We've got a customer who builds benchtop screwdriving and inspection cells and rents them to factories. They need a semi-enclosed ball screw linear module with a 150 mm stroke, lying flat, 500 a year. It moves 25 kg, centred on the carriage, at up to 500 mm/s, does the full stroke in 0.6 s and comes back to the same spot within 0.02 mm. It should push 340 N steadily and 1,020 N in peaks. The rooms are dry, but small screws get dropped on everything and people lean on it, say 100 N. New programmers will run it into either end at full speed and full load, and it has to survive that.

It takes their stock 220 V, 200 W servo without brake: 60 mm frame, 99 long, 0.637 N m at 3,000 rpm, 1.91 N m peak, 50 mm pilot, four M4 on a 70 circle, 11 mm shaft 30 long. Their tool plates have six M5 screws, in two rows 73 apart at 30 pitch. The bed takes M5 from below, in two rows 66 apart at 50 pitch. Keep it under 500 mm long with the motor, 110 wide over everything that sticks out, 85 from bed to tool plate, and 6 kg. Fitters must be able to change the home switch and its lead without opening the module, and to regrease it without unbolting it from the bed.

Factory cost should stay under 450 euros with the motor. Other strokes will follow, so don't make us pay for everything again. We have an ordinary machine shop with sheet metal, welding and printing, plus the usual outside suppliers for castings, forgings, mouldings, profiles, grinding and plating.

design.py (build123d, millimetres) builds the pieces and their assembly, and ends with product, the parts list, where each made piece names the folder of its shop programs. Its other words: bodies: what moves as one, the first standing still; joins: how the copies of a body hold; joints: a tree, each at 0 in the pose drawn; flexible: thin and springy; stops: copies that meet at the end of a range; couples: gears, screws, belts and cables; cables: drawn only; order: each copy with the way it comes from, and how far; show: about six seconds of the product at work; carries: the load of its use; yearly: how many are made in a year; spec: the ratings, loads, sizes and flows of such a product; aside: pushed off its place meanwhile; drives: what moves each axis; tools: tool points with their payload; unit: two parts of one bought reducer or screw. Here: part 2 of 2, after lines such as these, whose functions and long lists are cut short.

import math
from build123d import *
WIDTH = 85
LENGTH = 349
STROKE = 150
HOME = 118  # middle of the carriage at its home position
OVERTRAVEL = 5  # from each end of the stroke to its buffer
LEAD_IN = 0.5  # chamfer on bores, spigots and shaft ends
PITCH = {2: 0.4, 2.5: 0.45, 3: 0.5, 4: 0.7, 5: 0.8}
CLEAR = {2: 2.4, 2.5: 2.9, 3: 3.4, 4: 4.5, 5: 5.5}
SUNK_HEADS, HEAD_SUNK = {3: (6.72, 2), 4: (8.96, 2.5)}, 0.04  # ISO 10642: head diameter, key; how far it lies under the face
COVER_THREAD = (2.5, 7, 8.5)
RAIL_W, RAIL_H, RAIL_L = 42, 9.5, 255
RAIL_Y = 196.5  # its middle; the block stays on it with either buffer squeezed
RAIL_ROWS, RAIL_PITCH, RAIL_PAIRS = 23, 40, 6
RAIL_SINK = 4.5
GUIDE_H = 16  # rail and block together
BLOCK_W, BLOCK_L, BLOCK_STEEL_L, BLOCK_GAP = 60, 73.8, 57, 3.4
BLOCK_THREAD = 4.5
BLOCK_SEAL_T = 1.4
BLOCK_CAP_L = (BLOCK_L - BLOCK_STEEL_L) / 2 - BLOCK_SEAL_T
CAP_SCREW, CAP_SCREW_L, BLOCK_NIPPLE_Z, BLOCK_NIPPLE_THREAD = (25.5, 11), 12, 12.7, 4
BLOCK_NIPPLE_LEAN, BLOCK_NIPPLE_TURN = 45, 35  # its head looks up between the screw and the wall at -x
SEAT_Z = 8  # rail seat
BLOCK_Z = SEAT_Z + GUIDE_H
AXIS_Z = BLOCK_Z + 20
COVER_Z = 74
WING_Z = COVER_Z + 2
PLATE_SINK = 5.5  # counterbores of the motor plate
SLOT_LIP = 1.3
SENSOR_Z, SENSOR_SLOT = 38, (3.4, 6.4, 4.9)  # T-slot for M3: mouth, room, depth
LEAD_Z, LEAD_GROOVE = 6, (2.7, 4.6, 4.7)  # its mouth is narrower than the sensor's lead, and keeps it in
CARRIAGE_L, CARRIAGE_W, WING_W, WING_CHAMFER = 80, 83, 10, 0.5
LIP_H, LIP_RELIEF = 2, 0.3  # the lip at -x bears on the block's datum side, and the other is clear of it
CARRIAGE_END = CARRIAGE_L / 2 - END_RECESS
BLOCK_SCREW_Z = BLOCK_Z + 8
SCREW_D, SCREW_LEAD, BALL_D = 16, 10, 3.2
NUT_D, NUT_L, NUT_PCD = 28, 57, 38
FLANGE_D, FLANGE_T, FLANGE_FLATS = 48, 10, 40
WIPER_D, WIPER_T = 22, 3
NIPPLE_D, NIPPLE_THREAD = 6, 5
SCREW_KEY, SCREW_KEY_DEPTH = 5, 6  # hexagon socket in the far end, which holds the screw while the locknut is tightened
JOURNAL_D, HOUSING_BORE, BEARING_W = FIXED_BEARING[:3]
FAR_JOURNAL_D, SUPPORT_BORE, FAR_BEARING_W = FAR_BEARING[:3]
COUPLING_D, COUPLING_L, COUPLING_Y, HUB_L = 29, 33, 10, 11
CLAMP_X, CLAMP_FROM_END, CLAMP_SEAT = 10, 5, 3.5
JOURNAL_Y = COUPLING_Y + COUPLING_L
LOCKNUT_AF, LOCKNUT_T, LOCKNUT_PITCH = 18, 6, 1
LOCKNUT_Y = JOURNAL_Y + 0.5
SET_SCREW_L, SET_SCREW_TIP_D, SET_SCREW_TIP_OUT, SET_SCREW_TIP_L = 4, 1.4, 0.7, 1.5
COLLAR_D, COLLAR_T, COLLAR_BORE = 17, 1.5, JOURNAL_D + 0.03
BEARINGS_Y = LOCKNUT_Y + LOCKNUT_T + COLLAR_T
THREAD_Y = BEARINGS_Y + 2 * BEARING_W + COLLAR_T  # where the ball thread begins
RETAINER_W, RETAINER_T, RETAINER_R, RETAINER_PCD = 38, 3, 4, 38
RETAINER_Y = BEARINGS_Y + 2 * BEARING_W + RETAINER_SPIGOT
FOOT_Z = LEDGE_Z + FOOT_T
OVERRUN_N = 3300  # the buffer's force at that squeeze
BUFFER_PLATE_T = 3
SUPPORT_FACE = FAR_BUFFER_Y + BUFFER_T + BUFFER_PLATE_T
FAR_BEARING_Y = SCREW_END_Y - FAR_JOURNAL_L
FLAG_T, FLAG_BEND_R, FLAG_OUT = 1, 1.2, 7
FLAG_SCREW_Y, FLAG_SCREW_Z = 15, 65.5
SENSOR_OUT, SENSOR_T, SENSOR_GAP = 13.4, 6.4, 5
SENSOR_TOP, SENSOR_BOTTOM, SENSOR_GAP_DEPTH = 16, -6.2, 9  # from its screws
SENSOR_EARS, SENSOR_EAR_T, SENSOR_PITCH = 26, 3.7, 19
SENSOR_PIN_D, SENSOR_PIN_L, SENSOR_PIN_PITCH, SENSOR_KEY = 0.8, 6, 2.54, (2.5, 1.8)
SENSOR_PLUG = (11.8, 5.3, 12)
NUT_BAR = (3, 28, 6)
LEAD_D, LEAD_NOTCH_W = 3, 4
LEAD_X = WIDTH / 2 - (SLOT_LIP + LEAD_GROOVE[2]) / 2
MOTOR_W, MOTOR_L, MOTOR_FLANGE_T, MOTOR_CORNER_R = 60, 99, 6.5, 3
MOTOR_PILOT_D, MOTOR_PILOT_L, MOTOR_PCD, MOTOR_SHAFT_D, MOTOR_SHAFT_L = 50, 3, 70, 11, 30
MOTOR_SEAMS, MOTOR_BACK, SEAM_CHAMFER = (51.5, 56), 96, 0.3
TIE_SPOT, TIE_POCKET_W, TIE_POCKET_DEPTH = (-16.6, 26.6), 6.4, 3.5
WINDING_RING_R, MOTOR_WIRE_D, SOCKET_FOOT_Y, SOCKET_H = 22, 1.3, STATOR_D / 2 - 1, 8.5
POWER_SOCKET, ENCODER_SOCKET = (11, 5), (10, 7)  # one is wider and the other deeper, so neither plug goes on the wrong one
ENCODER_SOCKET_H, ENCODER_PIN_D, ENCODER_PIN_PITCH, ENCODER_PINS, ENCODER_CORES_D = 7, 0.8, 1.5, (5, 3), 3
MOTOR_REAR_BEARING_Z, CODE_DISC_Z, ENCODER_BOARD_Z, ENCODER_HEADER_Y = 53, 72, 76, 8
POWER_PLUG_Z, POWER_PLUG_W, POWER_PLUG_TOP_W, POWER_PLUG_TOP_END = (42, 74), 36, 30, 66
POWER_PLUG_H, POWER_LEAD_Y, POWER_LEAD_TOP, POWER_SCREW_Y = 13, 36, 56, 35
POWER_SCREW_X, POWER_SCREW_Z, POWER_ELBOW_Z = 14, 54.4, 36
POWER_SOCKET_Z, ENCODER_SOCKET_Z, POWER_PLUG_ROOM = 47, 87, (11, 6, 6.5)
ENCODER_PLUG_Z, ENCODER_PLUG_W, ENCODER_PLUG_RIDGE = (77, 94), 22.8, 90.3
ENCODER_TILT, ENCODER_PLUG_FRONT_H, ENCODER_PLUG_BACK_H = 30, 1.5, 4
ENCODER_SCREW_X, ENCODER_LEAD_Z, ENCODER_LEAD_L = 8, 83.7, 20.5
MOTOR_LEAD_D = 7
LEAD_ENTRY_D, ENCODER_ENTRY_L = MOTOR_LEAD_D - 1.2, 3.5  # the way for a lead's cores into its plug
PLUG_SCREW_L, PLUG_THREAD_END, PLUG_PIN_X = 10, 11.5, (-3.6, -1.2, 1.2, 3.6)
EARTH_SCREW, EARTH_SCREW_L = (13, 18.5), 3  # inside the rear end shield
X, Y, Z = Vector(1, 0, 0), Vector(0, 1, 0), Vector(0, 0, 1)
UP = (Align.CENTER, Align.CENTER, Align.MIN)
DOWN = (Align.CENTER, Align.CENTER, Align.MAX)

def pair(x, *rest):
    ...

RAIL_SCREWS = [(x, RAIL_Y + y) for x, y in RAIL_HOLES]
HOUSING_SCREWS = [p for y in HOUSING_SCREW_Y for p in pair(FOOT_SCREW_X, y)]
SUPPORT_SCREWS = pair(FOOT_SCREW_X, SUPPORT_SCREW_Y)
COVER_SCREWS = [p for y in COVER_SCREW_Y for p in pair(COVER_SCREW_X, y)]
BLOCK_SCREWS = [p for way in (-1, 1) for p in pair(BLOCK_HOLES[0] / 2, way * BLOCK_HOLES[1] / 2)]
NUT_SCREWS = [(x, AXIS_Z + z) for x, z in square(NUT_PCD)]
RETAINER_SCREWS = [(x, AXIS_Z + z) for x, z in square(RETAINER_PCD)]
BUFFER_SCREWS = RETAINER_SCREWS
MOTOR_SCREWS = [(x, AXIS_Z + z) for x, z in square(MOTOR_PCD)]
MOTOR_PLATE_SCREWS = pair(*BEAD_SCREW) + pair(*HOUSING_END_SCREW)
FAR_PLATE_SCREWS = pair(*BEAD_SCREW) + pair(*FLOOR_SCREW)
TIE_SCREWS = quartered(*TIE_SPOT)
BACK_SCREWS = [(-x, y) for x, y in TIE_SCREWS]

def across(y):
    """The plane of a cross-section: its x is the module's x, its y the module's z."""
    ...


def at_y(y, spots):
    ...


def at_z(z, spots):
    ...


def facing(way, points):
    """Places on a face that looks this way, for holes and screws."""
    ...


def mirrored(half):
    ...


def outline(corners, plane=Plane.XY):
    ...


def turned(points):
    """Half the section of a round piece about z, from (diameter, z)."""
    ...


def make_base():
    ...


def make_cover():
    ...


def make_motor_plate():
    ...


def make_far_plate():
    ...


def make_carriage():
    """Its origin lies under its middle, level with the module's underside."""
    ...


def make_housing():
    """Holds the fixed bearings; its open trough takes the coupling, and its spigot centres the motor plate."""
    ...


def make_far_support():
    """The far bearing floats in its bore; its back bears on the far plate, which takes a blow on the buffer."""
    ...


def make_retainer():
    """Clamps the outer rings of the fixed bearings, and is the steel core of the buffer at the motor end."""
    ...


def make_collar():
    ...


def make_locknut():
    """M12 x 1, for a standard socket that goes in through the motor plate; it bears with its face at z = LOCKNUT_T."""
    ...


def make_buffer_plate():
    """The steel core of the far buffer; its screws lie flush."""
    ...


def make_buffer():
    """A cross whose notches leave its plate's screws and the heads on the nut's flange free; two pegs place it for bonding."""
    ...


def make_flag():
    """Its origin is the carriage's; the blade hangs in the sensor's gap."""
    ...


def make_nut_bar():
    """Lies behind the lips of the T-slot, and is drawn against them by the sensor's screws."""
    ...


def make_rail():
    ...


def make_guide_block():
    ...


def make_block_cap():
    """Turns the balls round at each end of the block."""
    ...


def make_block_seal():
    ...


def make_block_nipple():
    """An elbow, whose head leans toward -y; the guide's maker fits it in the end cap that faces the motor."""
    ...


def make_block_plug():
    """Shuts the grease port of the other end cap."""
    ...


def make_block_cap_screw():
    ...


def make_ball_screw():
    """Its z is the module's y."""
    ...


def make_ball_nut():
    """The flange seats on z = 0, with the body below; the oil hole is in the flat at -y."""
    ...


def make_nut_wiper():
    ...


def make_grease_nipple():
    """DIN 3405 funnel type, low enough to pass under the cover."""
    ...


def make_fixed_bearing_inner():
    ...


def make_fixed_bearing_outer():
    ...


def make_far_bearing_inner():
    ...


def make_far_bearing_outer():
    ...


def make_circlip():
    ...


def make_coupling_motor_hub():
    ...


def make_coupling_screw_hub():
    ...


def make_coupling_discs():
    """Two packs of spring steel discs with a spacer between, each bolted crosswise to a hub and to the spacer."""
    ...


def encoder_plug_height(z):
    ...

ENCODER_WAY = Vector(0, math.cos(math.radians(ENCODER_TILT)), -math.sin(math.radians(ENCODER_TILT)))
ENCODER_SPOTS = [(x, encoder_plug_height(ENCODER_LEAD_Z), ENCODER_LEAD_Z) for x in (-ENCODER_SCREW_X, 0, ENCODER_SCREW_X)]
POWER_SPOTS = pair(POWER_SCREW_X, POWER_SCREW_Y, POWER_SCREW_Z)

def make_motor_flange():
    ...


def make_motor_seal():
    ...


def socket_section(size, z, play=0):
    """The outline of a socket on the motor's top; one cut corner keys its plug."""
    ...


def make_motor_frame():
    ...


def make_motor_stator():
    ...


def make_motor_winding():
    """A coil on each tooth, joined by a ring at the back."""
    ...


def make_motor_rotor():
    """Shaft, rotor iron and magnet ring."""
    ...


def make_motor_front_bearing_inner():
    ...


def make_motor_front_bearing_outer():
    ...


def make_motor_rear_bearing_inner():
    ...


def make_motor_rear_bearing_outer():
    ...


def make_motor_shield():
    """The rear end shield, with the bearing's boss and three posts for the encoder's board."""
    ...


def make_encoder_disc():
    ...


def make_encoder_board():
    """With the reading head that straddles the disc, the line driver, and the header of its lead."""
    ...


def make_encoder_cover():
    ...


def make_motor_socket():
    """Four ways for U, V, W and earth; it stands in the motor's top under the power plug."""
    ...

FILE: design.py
def make_encoder_socket():
    """Fifteen ways: 5 V, 0 V, a pair each for A, B, Z, U, V and W, and the shield."""
    with BuildPart() as socket:
        extrude(socket_section(ENCODER_SOCKET, 0), ENCODER_SOCKET_H, dir=Y)
        with BuildSketch(across(SOCKET_FOOT_Y)):
            with GridLocations(ENCODER_PIN_PITCH, ENCODER_PIN_PITCH, *ENCODER_PINS):
                Circle(ENCODER_PIN_D / 2)
        extrude(amount=ENCODER_SOCKET_H, dir=Y, mode=Mode.SUBTRACT)
    return socket.part


def make_power_plug():
    (front, back), top = POWER_PLUG_Z, MOTOR_W / 2
    high = top + POWER_PLUG_H
    with BuildPart() as plug:
        extrude(outline(mirrored([(POWER_PLUG_W / 2, top, 0), (POWER_PLUG_TOP_W / 2, high, 0)]), Plane.XY.offset(front)), back - front, dir=Z)
        extrude(outline([(front, top, 0), (back, top, 0), (POWER_PLUG_TOP_END, high, 0), (front, high, 0)], Plane.ZY), POWER_PLUG_W, both=True, mode=Mode.INTERSECT)
        with BuildSketch(Plane(origin=(0, POWER_SCREW_Y, POWER_SCREW_Z), x_dir=X, z_dir=Y)):
            with Locations(*pair(POWER_SCREW_X + TIE_POCKET_W / 2, 0)):
                SlotCenterToCenter(TIE_POCKET_W, TIE_POCKET_W)
        extrude(amount=POWER_PLUG_H, mode=Mode.SUBTRACT)
        with Locations(*facing(Y, POWER_SPOTS)):
            Hole(CLEAR[2] / 2, PLUG_SCREW_L)
        extrude(socket_section(POWER_SOCKET, POWER_SOCKET_Z, 0.1), SOCKET_H, dir=Y, mode=Mode.SUBTRACT)
        with Locations((0, POWER_LEAD_Y, front)):  # the lead's entry and the room for its cores
            Cylinder(LEAD_ENTRY_D / 2, 1, align=UP, mode=Mode.SUBTRACT)
            with Locations((0, 0, 1)):
                Box(*POWER_PLUG_ROOM, align=UP, mode=Mode.SUBTRACT)
    return plug.part


def make_power_lead():
    """Leaves the plug forward, and turns upward in a moulded elbow."""
    bend = MOTOR_LEAD_D / 2 + 0.1
    with BuildPart() as lead:
        with BuildLine(Plane.YZ):
            run = Line((POWER_LEAD_Y, POWER_PLUG_Z[0]), (POWER_LEAD_Y, POWER_ELBOW_Z))
            elbow = RadiusArc((POWER_LEAD_Y, POWER_ELBOW_Z), (POWER_LEAD_Y + bend, POWER_ELBOW_Z - bend), -bend)
            Line((POWER_LEAD_Y + bend, POWER_ELBOW_Z - bend), (POWER_LEAD_TOP, POWER_ELBOW_Z - bend))
        with BuildSketch(Plane.XY.offset(POWER_PLUG_Z[0])):
            with Locations((0, POWER_LEAD_Y)):
                Circle(MOTOR_LEAD_D / 2)
        sweep()
    return lead.part


def make_encoder_plug():
    (front, back), top = ENCODER_PLUG_Z, MOTOR_W / 2
    profile = [(front, top, 0), (back, top, 0), (back, top + ENCODER_PLUG_BACK_H, 0),
               (ENCODER_PLUG_RIDGE, encoder_plug_height(ENCODER_PLUG_RIDGE), 0), (front, encoder_plug_height(front), 0)]
    with BuildPart() as plug:
        extrude(outline(profile, Plane.ZY), ENCODER_PLUG_W / 2, both=True)
        slope = plug.faces().sort_by_distance(ENCODER_SPOTS[1])[0]
        chamfer(slope.edges().sort_by(Axis.Z)[:3], 1)
        with Locations(*facing(ENCODER_WAY, ENCODER_SPOTS[::2])):
            Hole(CLEAR[2] / 2, PLUG_SCREW_L)
        extrude(socket_section(ENCODER_SOCKET, ENCODER_SOCKET_Z, 0.1), SOCKET_H, dir=Y, mode=Mode.SUBTRACT)
        with Locations(*facing(ENCODER_WAY, [ENCODER_SPOTS[1]])):  # the lead's entry, which opens into the room over the socket
            Hole(LEAD_ENTRY_D / 2, ENCODER_ENTRY_L)
    return plug.part


def make_encoder_lead():
    with BuildPart() as lead:
        Cylinder(MOTOR_LEAD_D / 2, ENCODER_LEAD_L, align=UP)
    return lead.part


def pan_screw(d, length, head_d, head_h):
    with BuildPart() as screw:
        Cylinder(head_d / 2, head_h, align=UP)
        fillet(screw.faces().sort_by(Axis.Z)[-1].edges(), head_h / 2)
        Cylinder(d / 2, length, align=DOWN)
        with Locations((0, 0, head_h)):
            Box(0.6 * head_d, 0.15 * head_d, 1.2 * head_h, mode=Mode.SUBTRACT)
            Box(0.15 * head_d, 0.6 * head_d, 1.2 * head_h, mode=Mode.SUBTRACT)
    return screw.part


def make_motor_tie_screw():
    return pan_screw(3, 12, 5.5, 2.4)


def make_motor_back_screw():
    return pan_screw(3, MOTOR_BACK - MOTOR_SEAMS[0] - 0.5, 5.5, 2.4)


def make_motor_earth_screw():
    return pan_screw(2, EARTH_SCREW_L, 4, 1.6)


def make_plug_screw():
    return pan_screw(2, PLUG_SCREW_L, 4, 1.6)


# Bought: sensor and its plug

def sensor_pins():
    """Four pins and, off centre, the key that lets the plug on one way only."""
    with BuildSketch() as pins:
        with GridLocations(SENSOR_PIN_PITCH, 0, 4, 1):
            Circle(SENSOR_PIN_D / 2)
        with Locations(SENSOR_KEY):
            Rectangle(2, 0.8)
    return pins.sketch


def make_sensor():
    """T-shaped slot sensor; its origin lies between its screws, on the face that it is mounted by."""
    with BuildPart() as sensor:
        with Locations((0, 0, SENSOR_BOTTOM)):
            Box(SENSOR_OUT, SENSOR_T, SENSOR_TOP - SENSOR_BOTTOM, align=(Align.MIN, Align.CENTER, Align.MIN))
        with Locations((SENSOR_OUT / 2, 0, SENSOR_TOP)):
            Box(SENSOR_GAP, SENSOR_T, SENSOR_GAP_DEPTH, align=DOWN, mode=Mode.SUBTRACT)
        with BuildSketch(Plane.YZ):
            RectangleRounded(SENSOR_EARS, 7, 2)
            with Locations(*pair(SENSOR_PITCH / 2, 0)):
                Circle(CLEAR[3] / 2, mode=Mode.SUBTRACT)
        extrude(amount=SENSOR_EAR_T)
        extrude(Pos(SENSOR_OUT / 2, 0, SENSOR_BOTTOM) * sensor_pins(), SENSOR_PIN_L, dir=-Z)
    return sensor.part


def make_sensor_plug():
    """It meets the sensor at z = 0."""
    with BuildPart() as plug:
        Box(*SENSOR_PLUG, align=DOWN)
        chamfer(plug.faces().sort_by(Axis.Z)[0].edges(), LEAD_IN)
        extrude(sensor_pins(), SENSOR_PIN_L + 1, dir=-Z, mode=Mode.SUBTRACT)
    return plug.part


# Bought: screws

CAP_HEADS = {3: (5.5, 2.5), 4: (7, 3), 5: (8.5, 4)}  # ISO 4762: head diameter, key
BUTTON_HEADS = {2.5: (4.7, 1.4, 1.5), 3: (5.7, 1.65, 2)}  # ISO 7380: head diameter, height, key


def socket_screw(d, length, head, key, key_depth):
    """head: (diameter, z) from the shank up to the top."""
    with BuildPart() as screw:
        revolve(turned([(0, -length), (0.77 * d, -length), (d, 0.12 * d - length), *head, (0, head[-1][1])]), Axis.Z)
        with BuildSketch(Plane.XY.offset(head[-1][1])):
            RegularPolygon(key / 2, 6, major_radius=False)
        extrude(amount=-key_depth, mode=Mode.SUBTRACT)
    return screw.part


def cap_screw(d, length):
    head, key = CAP_HEADS[d]
    return socket_screw(d, length, [(d, 0), (head, 0), (head, 0.9 * d), (0.9 * head, d)], key, 0.55 * d)


def button_screw(d, length):
    head, high, key = BUTTON_HEADS[d]
    dome = [(head, 0.15 * high), (0.91 * head, 0.42 * high), (0.72 * head, 0.79 * high), (0.45 * head, high)]
    return socket_screw(d, length, [(d, 0), (head, 0), *dome], key, 0.6 * high)


def countersunk_screw(d, length):
    head, key = SUNK_HEADS[d]
    return socket_screw(d, length, [(d, (d - head) / 2), (head, 0)], key, 0.4 * d)


def make_rail_screw():
    return cap_screw(4, 12)


def make_block_screw():
    return cap_screw(4, 12)


def make_foot_screw():
    return cap_screw(4, 20)


def make_motor_screw():
    return cap_screw(4, 14)


def make_flange_screw():
    return cap_screw(5, 20)


def make_motor_plate_screw():
    return cap_screw(5, 16)


def make_clamp_screw():
    return cap_screw(3, 10)


def make_far_plate_screw():
    return countersunk_screw(4, 12)


def make_retainer_screw():
    return countersunk_screw(3, 12)


def make_cover_screw():
    return button_screw(COVER_THREAD[0], 8)


def make_buffer_screw():
    return countersunk_screw(3, 12)


def make_sensor_screw():
    return button_screw(3, 8)


def make_flag_screw():
    return button_screw(3, 6)


def make_set_screw():
    with BuildPart() as screw:
        with Locations((0, 0, SET_SCREW_TIP_OUT)):
            Cylinder(3 / 2, SET_SCREW_L - SET_SCREW_TIP_OUT, align=UP)
        chamfer(screw.edges().filter_by(GeomType.CIRCLE), 0.3)
        Cylinder(SET_SCREW_TIP_D / 2, SET_SCREW_TIP_L, align=UP, mode=Mode.SUBTRACT)
        with BuildSketch(Plane.XY.offset(SET_SCREW_L)):
            RegularPolygon(1.5 / 2, 6, major_radius=False)
        extrude(amount=-1.2, mode=Mode.SUBTRACT)
    return screw.part


def make_set_screw_tip():
    with BuildPart() as tip:
        Cylinder(SET_SCREW_TIP_D / 2, SET_SCREW_TIP_L, align=UP)
    return tip.part


def on_axis(y):
    """On the screw's axis, with the piece's z toward the far end and its -y up."""
    return Location((0, y, AXIS_Z), (-90, 0, 0))


def on_axis_reversed(y):
    """On the screw's axis, with the piece's z toward the motor and its y up."""
    return Location((0, y, AXIS_Z), (90, 0, 0))


def copies(piece, places):
    return [place * piece for place in places]


NUT_Y = HOME + CARRIAGE_END
SET_SCREW_AT = (0, LOCKNUT_Y + LOCKNUT_T / 2, AXIS_Z + JOURNAL_D / 2)
SENSOR_PLUG_AT = ((WIDTH + SENSOR_OUT) / 2, HOME, SENSOR_Z + SENSOR_BOTTOM)

if __name__ == "__main__":
    motor = on_axis_reversed(0)
    guide = Location((0, HOME, SEAT_Z))
    block_ends = [guide * Rotation(0, 0, turn) for turn in (0, 180)]
    grease_port = Location((0, BLOCK_L / 2, BLOCK_NIPPLE_Z), (-90, 0, 0))
    pair_places = [on_axis(BEARINGS_Y + k * BEARING_W) for k in (0, 1)]
    tie_places = facing(-Z, at_z(TIE_POCKET_DEPTH, TIE_SCREWS)) + facing(Z, at_z(MOTOR_SEAMS[1], TIE_SCREWS))
    plug_screw_places = facing(Y, POWER_SPOTS) + facing(ENCODER_WAY, ENCODER_SPOTS[::2])
    assembly = Compound(children=[
        Location() * make_base(),  # Base-1
        Location() * make_cover(),  # Cover-1
        Location() * make_motor_plate(),  # Motor plate-1
        Location() * make_far_plate(),  # Far plate-1
        Location() * make_housing(),  # Bearing housing-1
        Location() * make_far_support(),  # Far support-1
        Location((0, HOME, 0)) * make_carriage(),  # Carriage-1
        Location((0, HOME, 0)) * make_flag(),  # Flag-1
        on_axis(RETAINER_Y) * make_retainer(),  # Retainer-1
        *copies(make_collar(), [on_axis(THREAD_Y - COLLAR_T), on_axis(BEARINGS_Y - COLLAR_T)]),  # Collar
        on_axis(LOCKNUT_Y) * make_locknut(),  # Locknut-1
        on_axis_reversed(SUPPORT_FACE) * make_buffer_plate(),  # Buffer plate-1
        *copies(make_buffer(), [on_axis(RETAINER_Y + RETAINER_T), on_axis_reversed(SUPPORT_FACE - BUFFER_PLATE_T)]),  # Buffer
        Location((WIDTH / 2 - SLOT_LIP - NUT_BAR[0] / 2, HOME, SENSOR_Z)) * make_nut_bar(),  # Nut bar-1
        Location((0, RAIL_Y, SEAT_Z)) * make_rail(),  # Rail-1
        guide * make_guide_block(),  # Guide block-1
        *copies(make_block_cap(), [end * Pos(0, BLOCK_STEEL_L / 2) for end in block_ends]),  # Block cap
        *copies(make_block_seal(), [end * Pos(0, BLOCK_L / 2 - BLOCK_SEAL_T) for end in block_ends]),  # Block seal
        block_ends[1] * grease_port * Rotation(0, 0, BLOCK_NIPPLE_TURN) * make_block_nipple(),  # Block nipple-1
        block_ends[0] * grease_port * make_block_plug(),  # Block plug-1
        *copies(make_block_cap_screw(), [end * place for end in block_ends for place in facing(Y, at_y(BLOCK_L / 2, pair(*CAP_SCREW)))]),  # Block cap screw
        on_axis(0) * make_ball_screw(),  # Ball screw-1
        on_axis(NUT_Y) * make_ball_nut(),  # Ball nut-1
        *copies(make_nut_wiper(), [on_axis(NUT_Y + FLANGE_T - WIPER_T), on_axis(NUT_Y + FLANGE_T - NUT_L)]),  # Nut wiper
        Location((0, NUT_Y + FLANGE_T / 2, AXIS_Z + FLANGE_FLATS / 2)) * make_grease_nipple(),  # Grease nipple-1
        *copies(make_fixed_bearing_inner(), pair_places),  # Fixed bearing inner
        *copies(make_fixed_bearing_outer(), pair_places),  # Fixed bearing outer
        on_axis(FAR_BEARING_Y) * make_far_bearing_inner(),  # Far bearing inner-1
        on_axis(FAR_BEARING_Y) * make_far_bearing_outer(),  # Far bearing outer-1
        on_axis(FAR_BEARING_Y + FAR_BEARING_W) * make_circlip(),  # Circlip-1
        Location(SET_SCREW_AT) * make_set_screw(),  # Set screw-1
        Location(SET_SCREW_AT) * make_set_screw_tip(),  # Set screw tip-1
        on_axis(COUPLING_Y) * Rotation(0, 0, 180) * make_coupling_motor_hub(),  # Coupling motor hub-1
        on_axis(COUPLING_Y + COUPLING_L / 2) * make_coupling_discs(),  # Coupling discs-1
        on_axis_reversed(JOURNAL_Y) * make_coupling_screw_hub(),  # Coupling screw hub-1
        *copies(make_clamp_screw(), facing(Z, at_z(AXIS_Z + CLAMP_SEAT, [(-CLAMP_X, COUPLING_Y + CLAMP_FROM_END), (CLAMP_X, JOURNAL_Y - CLAMP_FROM_END)]))),  # Clamp screw
        motor * make_motor_flange(),  # Motor flange-1
        motor * make_motor_seal(),  # Motor seal-1
        motor * make_motor_frame(),  # Motor frame-1
        motor * make_motor_stator(),  # Motor stator-1
        motor * make_motor_winding(),  # Motor winding-1
        motor * make_motor_rotor(),  # Motor rotor-1
        motor * make_motor_front_bearing_inner(),  # Motor front bearing inner-1
        motor * make_motor_front_bearing_outer(),  # Motor front bearing outer-1
        motor * Pos(0, 0, MOTOR_REAR_BEARING_Z) * make_motor_rear_bearing_inner(),  # Motor rear bearing inner-1
        motor * Pos(0, 0, MOTOR_REAR_BEARING_Z) * make_motor_rear_bearing_outer(),  # Motor rear bearing outer-1
        motor * make_motor_shield(),  # Motor shield-1
        motor * make_encoder_disc(),  # Encoder disc-1
        motor * make_encoder_board(),  # Encoder board-1
        motor * make_encoder_cover(),  # Encoder cover-1
        motor * Pos(0, 0, POWER_SOCKET_Z) * make_motor_socket(),  # Motor socket-1
        motor * Pos(0, 0, ENCODER_SOCKET_Z) * make_encoder_socket(),  # Encoder socket-1
        motor * make_power_plug(),  # Power plug-1
        motor * make_power_lead(),  # Power lead-1
        motor * make_encoder_plug(),  # Encoder plug-1
        motor * facing(ENCODER_WAY, ENCODER_SPOTS)[1] * make_encoder_lead(),  # Encoder lead-1
        *copies(make_motor_tie_screw(), [motor * place for place in tie_places]),  # Motor tie screw
        *copies(make_motor_back_screw(), [motor * place for place in facing(Z, at_z(MOTOR_BACK, BACK_SCREWS))]),  # Motor back screw
        motor * facing(-Z, [(*EARTH_SCREW, MOTOR_SEAMS[0])])[0] * make_motor_earth_screw(),  # Motor earth screw-1
        *copies(make_plug_screw(), [motor * place for place in plug_screw_places]),  # Plug screw
        Location((WIDTH / 2, HOME, SENSOR_Z)) * make_sensor(),  # Home sensor-1
        Location(SENSOR_PLUG_AT) * make_sensor_plug(),  # Sensor plug-1
        *copies(make_rail_screw(), facing(Z, at_z(SEAT_Z + RAIL_H - RAIL_SINK, RAIL_SCREWS))),  # Rail screw
        *copies(make_block_screw(), facing(Z, [(x, HOME + y, BLOCK_SCREW_Z) for x, y in BLOCK_SCREWS])),  # Block screw
        *copies(make_foot_screw(), facing(Z, at_z(FOOT_Z, HOUSING_SCREWS + SUPPORT_SCREWS))),  # Foot screw
        *copies(make_flange_screw(), facing(Y, at_y(NUT_Y + FLANGE_T, NUT_SCREWS))),  # Flange screw
        *copies(make_retainer_screw(), facing(Y, at_y(RETAINER_Y + RETAINER_T - HEAD_SUNK, RETAINER_SCREWS))),  # Retainer screw
        *copies(make_buffer_screw(), facing(-Y, at_y(SUPPORT_FACE - BUFFER_PLATE_T + HEAD_SUNK, BUFFER_SCREWS))),  # Buffer screw
        *copies(make_motor_plate_screw(), facing(-Y, at_y(PLATE_SINK, MOTOR_PLATE_SCREWS))),  # Motor plate screw
        *copies(make_far_plate_screw(), facing(Y, at_y(LENGTH - HEAD_SUNK, FAR_PLATE_SCREWS))),  # Far plate screw
        *copies(make_motor_screw(), facing(-Y, at_y(-MOTOR_FLANGE_T, MOTOR_SCREWS))),  # Motor screw
        *copies(make_cover_screw(), facing(Z, at_z(COVER_Z, COVER_SCREWS))),  # Cover screw
        *copies(make_flag_screw(), facing(X, [(CARRIAGE_W / 2 + FLAG_T, HOME + y, z) for y, z in pair(FLAG_SCREW_Y, FLAG_SCREW_Z)])),  # Flag screw
        *copies(make_sensor_screw(), facing(X, [(WIDTH / 2 + SENSOR_EAR_T, HOME + y, z) for y, z in pair(SENSOR_PITCH / 2, SENSOR_Z)])),  # Sensor screw
    ])


def numbered(name, count, first=1):
    return [f"{name}-{k}" for k in range(first, first + count)]


def made(material, finish, folder):
    return {"folder": folder, "material": material, "finish": finish}


def part_of(unit, material, finish, grams, *threads):
    return {"bought": unit, "material": material, "finish": finish, "grams": grams, **({"threads": list(threads)} if threads else {})}


def thread(male, d, pitch, start, end):
    return {"male": male, "d": d, "pitch": pitch, "from": list(start), "to": list(end)}


def plug_thread(head, way):
    """The M2 thread in the motor's top for a plug's screw, whose head looks that way."""
    surface = (head[1] - MOTOR_W / 2) / way.Y
    return thread(False, 2, PITCH[2], Vector(head) - way * surface, Vector(head) - way * PLUG_THREAD_END)


def put(names, way=None, travel=0):
    return {"put": names if isinstance(names, list) else [names], **({"from": list(way), "travel": travel} if way else {})}


GUIDE = "profile rail and carriage wide miniature 15, long, 255 long, 8.9 kN"
BALL_SCREW = f"ball screw and nut 16 x 10, rolled C7, thread {FAR_BEARING_Y - THREAD_Y:g} long, ends machined, hexagon socket {SCREW_KEY} in the far end, 10.8 kN"
ANGULAR = "angular contact ball bearing 7001 2RS, 12 x 28 x 8, matched pair, back to back"
COUPLING = "double disc clamping coupling 29 x 33, bores 11 and 10, disc bore 14.5, 4 N m"  # twice the motor's peak of 1.91 N m
MOTOR = "AC servo motor 60 frame, 200 W, 220 V 1.6 A, 0.637 N m, 3000 rpm, with 2500-line encoder"
POWER_CABLE = "servo power lead with keyed plug, 4 x 0.75 mm2, 250 V 6 A"
ENCODER_CABLE = "shielded encoder lead with keyed 15-way plug, 7 pairs of 0.14 mm2, 5 V"
SENSOR_CABLE = "sensor lead with keyed plug, 4 x 0.14 mm2, 24 V 1 A"
SET_SCREW = "set screw with brass tip M3 x 4, socket 1.5"
ANODISED, MOTOR_PAINT, MOTOR_PLASTIC = "#f1f2f0 anodised aluminium", "#ecece8 paint", "#e4e4de plastic"
CLAMP_THREAD = thread(False, 3, PITCH[3], (CLAMP_X, -0.5, CLAMP_FROM_END), (CLAMP_X, -9, CLAMP_FROM_END))

BLOCK_PARTS = ["Guide block-1", *numbered("Block cap", 2), *numbered("Block seal", 2), "Block nipple-1", "Block plug-1", *numbered("Block cap screw", 4)]
NUT_PARTS = ["Ball nut-1", *numbered("Nut wiper", 2)]
COUPLING_PARTS = ["Coupling motor hub-1", "Coupling discs-1", "Coupling screw hub-1"]
ROTOR_PARTS = ["Motor rotor-1", "Motor front bearing inner-1", "Motor rear bearing inner-1", "Encoder disc-1"]
MOTOR_PARTS = [
    "Motor flange-1", "Motor seal-1", "Motor frame-1", "Motor stator-1", "Motor winding-1", "Motor front bearing outer-1",
    "Motor rear bearing outer-1", "Motor shield-1", "Encoder board-1", "Encoder cover-1", "Motor socket-1", "Encoder socket-1",
    *numbered("Motor tie screw", 8), *numbered("Motor back screw", 4), "Motor earth screw-1", *ROTOR_PARTS,
]


def lead(d, finish, *stations):
    return {"d": d, "finish": finish, "through": [["frame", list(point), list(way)] for point, way in stations]}


def sensor_lead():
    """Down from the plug, into the groove and along it, and out through the motor plate's notch toward the cabinet."""
    x, y, z = SENSOR_PLUG_AT
    return lead(LEAD_D, "grey plastic", ((x, y, z - SENSOR_PLUG[2]), -Z), ((x - 2, y - 14, LEAD_Z), (-0.3, -1, 0)),
                ((LEAD_X, y - 40, LEAD_Z), -Y), ((LEAD_X, -2, LEAD_Z), -Y))


def from_motor(x, y, z):
    """A point of the motor in the module's frame."""
    return x, -z, AXIS_Z + y


def power_core(pin, finish, end):
    """One core of the power lead, through the plug and the socket to its end in the motor."""
    x = PLUG_PIN_X[pin]
    return lead(MOTOR_WIRE_D, finish, (from_motor(x / 1.8, POWER_LEAD_Y + 0.8, POWER_PLUG_Z[0]), -Y),
                *[(from_motor(x, SOCKET_FOOT_Y + up, POWER_SOCKET_Z), -Z) for up in (SOCKET_H - 1, 0)], end)


def phase_lead(pin, finish):
    x = PLUG_PIN_X[pin]
    return power_core(pin, finish, (from_motor(x, math.sqrt(WINDING_RING_R**2 - x**2), POWER_SOCKET_Z), -Z))


def earth_lead():
    x, y = EARTH_SCREW
    return power_core(3, "green plastic", (from_motor(x - 1.6, y + 1.2, MOTOR_SEAMS[0] - 0.8), (0.8, -0.1, -0.6)))


def encoder_cores():
    """From the encoder lead's sheath through the plug's entry to the contacts."""
    start = Vector(ENCODER_SPOTS[1])
    end = start - ENCODER_WAY * ((start.Y - SOCKET_FOOT_Y - ENCODER_SOCKET_H) / ENCODER_WAY.Y)
    return lead(ENCODER_CORES_D, "black plastic", *[(from_motor(*point), (0, ENCODER_WAY.Z, -ENCODER_WAY.Y)) for point in (start, end)])


def encoder_lead():
    """From the encoder's socket to the header on its board."""
    return lead(ENCODER_CORES_D, "black plastic", (from_motor(0, SOCKET_FOOT_Y, ENCODER_SOCKET_Z), -Z), (from_motor(0, 16, ENCODER_SOCKET_Z), -Z),
                (from_motor(0, ENCODER_HEADER_Y, ENCODER_BOARD_Z + 3), Y))


product = {
    "name": "Semi-enclosed ball screw linear module 85, stroke 150",
    "yearly": 500,  # of this size and stroke; the three profiles also serve the other strokes
    "pieces": {
        "Base": made("aluminium 6063-T6", ANODISED, "base"),
        "Cover": made("aluminium 6063-T6", ANODISED, "cover"),
        "Carriage": made("aluminium 6063-T6", ANODISED, "carriage"),
        "Motor plate": made("aluminium 6061-T6", ANODISED, "motor_plate"),
        "Far plate": made("aluminium 6061-T6", ANODISED, "far_plate"),
        "Bearing housing": made("aluminium 6061-T6", ANODISED, "housing"),
        "Far support": made("aluminium 6061-T6", ANODISED, "far_support"),
        "Retainer": made("steel C45", "blackened steel", "retainer"),
        "Collar": made("steel C45", "blackened steel", "collar"),
        "Locknut": {**made("free-cutting steel 11SMnPb30", "blackened steel", "locknut"), "threads": [thread(False, JOURNAL_D, LOCKNUT_PITCH, (0, 0, 0), (0, 0, LOCKNUT_T))]},
        "Buffer plate": made("mild steel S235", "zinc steel", "buffer_plate"),
        "Buffer": made("rubber NBR", "black rubber", "buffer"),
        "Flag": made("steel DC01", "#f1e8d1 zinc steel", "flag"),
        "Nut bar": made("mild steel S235", "zinc steel", "nut_bar"),
        "Rail": part_of(GUIDE, "bearing steel", "ground steel", 730),
        "Guide block": part_of(GUIDE, "bearing steel", "ground steel", 200,
                               *[thread(False, 4, PITCH[4], (x, y, GUIDE_H), (x, y, GUIDE_H - BLOCK_THREAD)) for x, y in BLOCK_SCREWS],
                               *[thread(False, 2, PITCH[2], (x, way * BLOCK_STEEL_L / 2, z), (x, way * (BLOCK_STEEL_L / 2 - 6), z)) for way in (-1, 1) for x, z in pair(*CAP_SCREW)]),
        "Block cap": part_of(GUIDE, "acetal", "green plastic", 5, thread(False, 3, PITCH[3], (0, 0, BLOCK_NIPPLE_Z), (0, BLOCK_CAP_L, BLOCK_NIPPLE_Z))),
        "Block cap screw": part_of(GUIDE, "steel", "zinc steel", 0.4, thread(True, 2, PITCH[2], (0, 0, 0), (0, 0, -CAP_SCREW_L))),
        "Block seal": part_of(GUIDE, "rubber NBR", "red rubber", 1),
        "Block nipple": part_of(GUIDE, "brass", "brass", 0.7, thread(True, 3, PITCH[3], (0, 0, 0), (0, 0, -BLOCK_NIPPLE_THREAD))),
        "Block plug": part_of(GUIDE, "steel", "zinc steel", 0.35, thread(True, 3, PITCH[3], (0, 0, 0), (0, 0, -BLOCK_NIPPLE_THREAD))),
        "Ball screw": part_of(BALL_SCREW, "bearing steel", "bright steel", 420,
                              thread(True, JOURNAL_D, LOCKNUT_PITCH, (0, 0, JOURNAL_Y), (0, 0, BEARINGS_Y - 0.5))),

        "Ball nut": part_of(BALL_SCREW, "bearing steel", "grey steel", 238,
                            thread(False, NIPPLE_D, 1, (0, -FLANGE_FLATS / 2, FLANGE_T / 2), (0, NIPPLE_THREAD + 1 - FLANGE_FLATS / 2, FLANGE_T / 2))),
        "Nut wiper": part_of(BALL_SCREW, "acetal", "orange plastic", 0.7),
        "Grease nipple": part_of("grease nipple M6, DIN 3405 A, funnel type", "brass", "brass", 2, thread(True, NIPPLE_D, 1, (0, 0, 0), (0, 0, -NIPPLE_THREAD))),
        "Fixed bearing inner": part_of(ANGULAR, "bearing steel", "ground steel", 7),
        "Fixed bearing outer": part_of(ANGULAR, "bearing steel", "ground steel", 15),
        "Far bearing inner": {"bought": "BEARING 6000"},
        "Far bearing outer": {"bought": "BEARING 6000"},
        "Circlip": {**part_of("shaft circlip DIN 471 10 x 1, groove 9.6 x 1.1", "spring steel", "blackened spring steel", 0.4), "flexible": True},
        "Set screw": part_of(SET_SCREW, "steel, 45H", "black steel", 0.12, thread(True, 3, PITCH[3], (0, 0, SET_SCREW_TIP_OUT), (0, 0, SET_SCREW_L))),
        "Set screw tip": part_of(SET_SCREW, "brass", "brass", 0.02),
        "Coupling motor hub": part_of(COUPLING, "aluminium", "aluminium", 15, CLAMP_THREAD),
        "Coupling screw hub": part_of(COUPLING, "aluminium", "aluminium", 15, CLAMP_THREAD),
        "Coupling discs": part_of(COUPLING, "stainless steel", "stainless steel", 14),
        "Motor flange": part_of(MOTOR, "aluminium", MOTOR_PAINT, 68),
        "Motor seal": part_of(MOTOR, "rubber NBR", "black rubber", 1),
        "Motor frame": part_of(MOTOR, "aluminium", MOTOR_PAINT, 118),
        "Motor stator": part_of(MOTOR, "electrical steel", "grey steel", 195),
        "Motor winding": part_of(MOTOR, "copper", "copper", 135),
        "Motor rotor": part_of(MOTOR, "steel", "bright steel", 190),
        "Motor front bearing inner": part_of(MOTOR, "bearing steel", "ground steel", 7),
        "Motor front bearing outer": part_of(MOTOR, "bearing steel", "ground steel", 15),
        "Motor rear bearing inner": part_of(MOTOR, "bearing steel", "ground steel", 4),
        "Motor rear bearing outer": part_of(MOTOR, "bearing steel", "ground steel", 8),
        "Motor shield": part_of(MOTOR, "aluminium", MOTOR_PAINT, 42, *[plug_thread(spot, Y) for spot in POWER_SPOTS]),
        "Encoder disc": part_of(MOTOR, "glass", "grey steel", 6),
        "Encoder board": part_of(MOTOR, "FR4", "green plastic", 9),
        "Encoder cover": part_of(MOTOR, "aluminium", MOTOR_PAINT, 120, *[plug_thread(spot, ENCODER_WAY) for spot in ENCODER_SPOTS[::2]]),
        "Motor socket": part_of(MOTOR, "PA66", "black plastic", 1),
        "Encoder socket": part_of(MOTOR, "PA66", "black plastic", 1),
        "Power plug": part_of(POWER_CABLE, "PBT", MOTOR_PLASTIC, 14),
        "Power lead": part_of(POWER_CABLE, "PVC", MOTOR_PLASTIC, 2),
        "Encoder plug": part_of(ENCODER_CABLE, "PBT", MOTOR_PLASTIC, 3),
        "Encoder lead": part_of(ENCODER_CABLE, "PVC", MOTOR_PLASTIC, 2),
        "Motor tie screw": part_of(MOTOR, "steel", "zinc steel", 1),
        "Motor back screw": part_of(MOTOR, "steel", "zinc steel", 2.6),
        "Motor earth screw": part_of(MOTOR, "brass", "brass", 0.2),
        "Home sensor": part_of("slot photosensor, T-shaped, gap 5, NPN, 24 V 35 mA, 4 pins", "PBT", "#f0f0f0 plastic", 3),
        "Sensor plug": part_of(SENSOR_CABLE, "PA66", MOTOR_PLASTIC, 1),
        "Rail screw": {"bought": "ISO4762 M4x12"},
        "Block screw": {"bought": "ISO4762 M4x12"},
        "Foot screw": {"bought": "ISO4762 M4x20"},
        "Motor screw": {"bought": "ISO4762 M4x14", "finish": "zinc steel"},
        "Flange screw": {"bought": "ISO4762 M5x20"},
        "Motor plate screw": {"bought": "ISO4762 M5x16"},
        "Clamp screw": {"bought": "ISO4762 M3x10"},
        "Far plate screw": {"bought": "ISO10642 M4x12"},
        "Retainer screw": {"bought": "ISO10642 M3x12"},
        "Cover screw": {"bought": "ISO7380 M2.5x8", "finish": "blackened steel"},
        "Buffer screw": {"bought": "ISO10642 M3x12"},
        "Sensor screw": {"bought": "ISO7380 M3x8"},
        "Flag screw": {"bought": "ISO7380 M3x6", "finish": "zinc steel"},
        "Plug screw": {"bought": "ISO7045 M2x10", "finish": "zinc steel"},
    },
    # The coupling's discs flex, but rotor and screw are one body here; the balls of nut, block and bearings are left out
    "bodies": {
        "frame": [],
        "carriage": ["Carriage-1", "Flag-1", *BLOCK_PARTS, *NUT_PARTS, "Grease nipple-1",
                     *numbered("Block screw", 4), *numbered("Flange screw", 4), *numbered("Flag screw", 2)],
        "spindle": ["Ball screw-1", *numbered("Collar", 2), *numbered("Fixed bearing inner", 2), "Locknut-1", "Set screw-1", "Set screw tip-1",
                    "Far bearing inner-1", "Circlip-1", *COUPLING_PARTS, *numbered("Clamp screw", 2), *ROTOR_PARTS],
    },
    "joins": [
        ["Buffer-1", "Retainer-1", "glue"], ["Buffer-2", "Buffer plate-1", "glue"],
        ["Coupling motor hub-1", "Motor rotor-1", "clamp"], ["Coupling screw hub-1", "Ball screw-1", "clamp"],
        ["Sensor plug-1", "Home sensor-1", "press"],  # spring contacts grip the pins, and it is pulled off by hand
    ],
    "joints": [
        {"name": "travel", "type": "slide", "on": "frame", "moves": "carriage", "at": [0, HOME, BLOCK_Z], "axis": [0, 1, 0], "range": [-OVERTRAVEL, STROKE + OVERTRAVEL]},
        {"name": "screw", "type": "hinge", "on": "frame", "moves": "spindle", "at": [0, BEARINGS_Y + BEARING_W, AXIS_Z], "axis": [0, 1, 0]},
    ],
    "stops": [
        {"joint": "travel", "at": -OVERTRAVEL, "between": ["Carriage-1", "Buffer-1"]},
        {"joint": "travel", "at": STROKE + OVERTRAVEL, "between": ["Ball nut-1", "Buffer-2"]},
    ],
    "couples": [{"follows": "screw", "drive": "travel", "ratio": -360 / SCREW_LEAD, "between": ["Ball screw-1", "Ball nut-1"], "unit": True}],
    # 0.637 N m on a 10 lead at 90% gives 360 N, less the drag of seals and preload; 3000 rpm gives 500 mm/s
    "drives": [{"joint": "travel", "by": ["Motor stator-1", "Motor rotor-1"], "rated": 340, "peak": 1020, "speed": 500, "brake": False}],
    "tools": [{"on": "Carriage-1", "at": [0, HOME, WING_Z], "payload_kg": 25}],
    # The servo drive with its breaker and overload trip, the fused 24 V supply and the emergency stop are in the machine's cabinet;
    # the stop takes the drive's torque off and shorts the winding through the drive's dynamic brake. All three leads run on to the cabinet, and are cut short here
    # 220 V three-phase from the drive, 1.6 A rated and 4.9 A peak: power lead (6 A), plug and socket, then U, V, W to the winding and earth to its screw.
    # 5 V 0.2 A from the drive: shielded encoder lead, 15-way plug and socket, then the encoder's board; A, B, Z and commutation go back as six pairs.
    # 24 V 35 mA from the cabinet: sensor lead (1 A), plug, home sensor; its NPN output goes to the drive's home input.
    # The ends of the stroke are limits in the drive; beyond them, and until it has homed, it is held to its rated torque. There is no holding brake, so it works lying; there is no fan, and nothing electrical rides on the carriage.
    "cables": [
        sensor_lead(),
        *[phase_lead(pin, f"{colour} plastic") for pin, colour in enumerate(("red", "white", "black"))],
        earth_lead(),
        encoder_cores(),
        encoder_lead(),
    ],
    # Screws go in with medium thread locker. Rail, housing and support are pressed toward the shoulder at -x while theirs are tightened,
    # and the carriage onto its datum lip. Nut and block are greased from above with the cover off, the carriage at the far end.
    "order": [
        put("Base-1"),
        put("Nut bar-1", -Y, 140),
        put(["Rail-1", *BLOCK_PARTS], Y, 280),  # from the far end, as the block is wider than the gap between the wall tops
        put(numbered("Rail screw", 2 * RAIL_PAIRS - 4, first=5), Z, 60),
        {**put(numbered("Rail screw", 4), Z, 60), "aside": {name: [0, STROKE, 0] for name in BLOCK_PARTS}},
        {"put": ["Carriage-1"], "path": [[0, 0, LIP_H + 1], [0, 280, 0]]},  # the other hand holds the block by its end cap
        put(numbered("Block screw", 4), Z, 70),
        {"group": "fixed end", "steps": [
            put("Bearing housing-1"),
            put(["Fixed bearing inner-1", "Fixed bearing outer-1"], Y, 30),
            put(["Fixed bearing inner-2", "Fixed bearing outer-2"], Y, 30),
            put("Retainer-1", Y, 20),
            put(numbered("Retainer screw", 4), Y, 20),  # evenly, to 0.4 N m
            put("Buffer-1", Y, 20),
            put("Motor plate-1", -Y, 30),
            put(numbered("Motor plate screw", 2, first=3), -Y, 30),
        ]},
        put("@fixed end", -Y, 90),  # along the groove, until the plate meets the base
        put(numbered("Foot screw", 4), Z, 80),
        put(numbered("Motor plate screw", 2), -Y, 30),
        {"group": "screw unit", "steps": [
            put(["Ball screw-1", *NUT_PARTS]),
            put("Grease nipple-1", Z, 20),
            put("Collar-1", -Y, 50),
        ]},
        put("@screw unit", Y, 330),  # through the carriage into the fixed bearings
        put("Collar-2", -Y, 60),
        put("Locknut-1", -Y, 60),  # to 10 N m, against a key in the screw's far end
        put(["Set screw-1", "Set screw tip-1"], Z, 40),
        put(numbered("Flange screw", 4), Y, 200),  # through the open far end, now that the bearings hold the nut on their axis
        {"group": "far end", "steps": [
            put("Far support-1"),
            put("Buffer plate-1", -Y, 20),
            put(numbered("Buffer screw", 4), -Y, 20),
            put("Buffer-2", -Y, 20),
        ]},
        put("@far end", Y, 40),
        put(["Far bearing inner-1", "Far bearing outer-1"], Y, 30),
        put("Circlip-1", Y, 20),
        put("Far plate-1", Y, 20),
        put(numbered("Far plate screw", 4), Y, 20),
        put(numbered("Foot screw", 2, first=5), Z, 80),  # with the support's back against the far plate
        put(COUPLING_PARTS, -Y, 50),
        put("Clamp screw-2", Z, 50),
        put(MOTOR_PARTS, -Y, 50),
        put(numbered("Motor screw", 4), -Y, 120),
        put("Clamp screw-1", Z, 50),
        put(["Power plug-1", "Power lead-1"], Z, 30),
        put(numbered("Plug screw", 2), Z, 30),
        put(["Encoder plug-1", "Encoder lead-1"], Z, 30),
        put(numbered("Plug screw", 2, first=3), (0, -ENCODER_WAY.Z, ENCODER_WAY.Y), 40),
        put("Home sensor-1", X, 30),
        put(numbered("Sensor screw", 2), X, 30),
        put("Sensor plug-1", -Z, 12),
        put("Flag-1", Z, 40),
        put(numbered("Flag screw", 2), X, 30),
        put("Cover-1", Z, 30),
        put(numbered("Cover screw", 4), Z, 20),
    ],
    "show": [
        {"move": {"travel": STROKE}, "seconds": 1.5},
        {"move": {"travel": 2 * STROKE / 3}, "seconds": 0.8},
        {"move": {"travel": STROKE / 3}, "seconds": 0.8},
        {"move": {"travel": STROKE}, "seconds": 1.2},
        {"move": {"travel": 0}, "seconds": 1.7},
    ],
    # It stands on its base by itself; at work it is bolted down by the M5 threads in its underside.
    "carries": [{"on": ["Carriage-1"], "newtons": 250}],
    "spec": {
        "size": [LENGTH + MOTOR_L, WIDTH + SENSOR_OUT, None],
        "grams": 4800,
        "volts": 220,
        "watts": 200,
        "loads": [  # the rated thrust, and an overrun at full speed and load into either buffer
            {"on": "Carriage-1", "newtons": 340, "way": [0, 1, 0], "at": [0, HOME, WING_Z]},
            {"on": "Retainer-1", "newtons": OVERRUN_N, "way": [0, -1, 0], "at": [0, RETAINER_Y + RETAINER_T, AXIS_Z]},
            {"on": "Buffer plate-1", "newtons": OVERRUN_N, "way": [0, 1, 0], "at": [0, SUPPORT_FACE - BUFFER_PLATE_T, AXIS_Z]},
            {"on": "Far support-1", "newtons": OVERRUN_N, "way": [0, 1, 0], "at": [0, SUPPORT_FACE, AXIS_Z]},
        ],
        "mates": [["Motor plate-1", f"PCD {MOTOR_PCD}"], ["Carriage-1", "M5"], ["Base-1", "M5"]],
    },
}
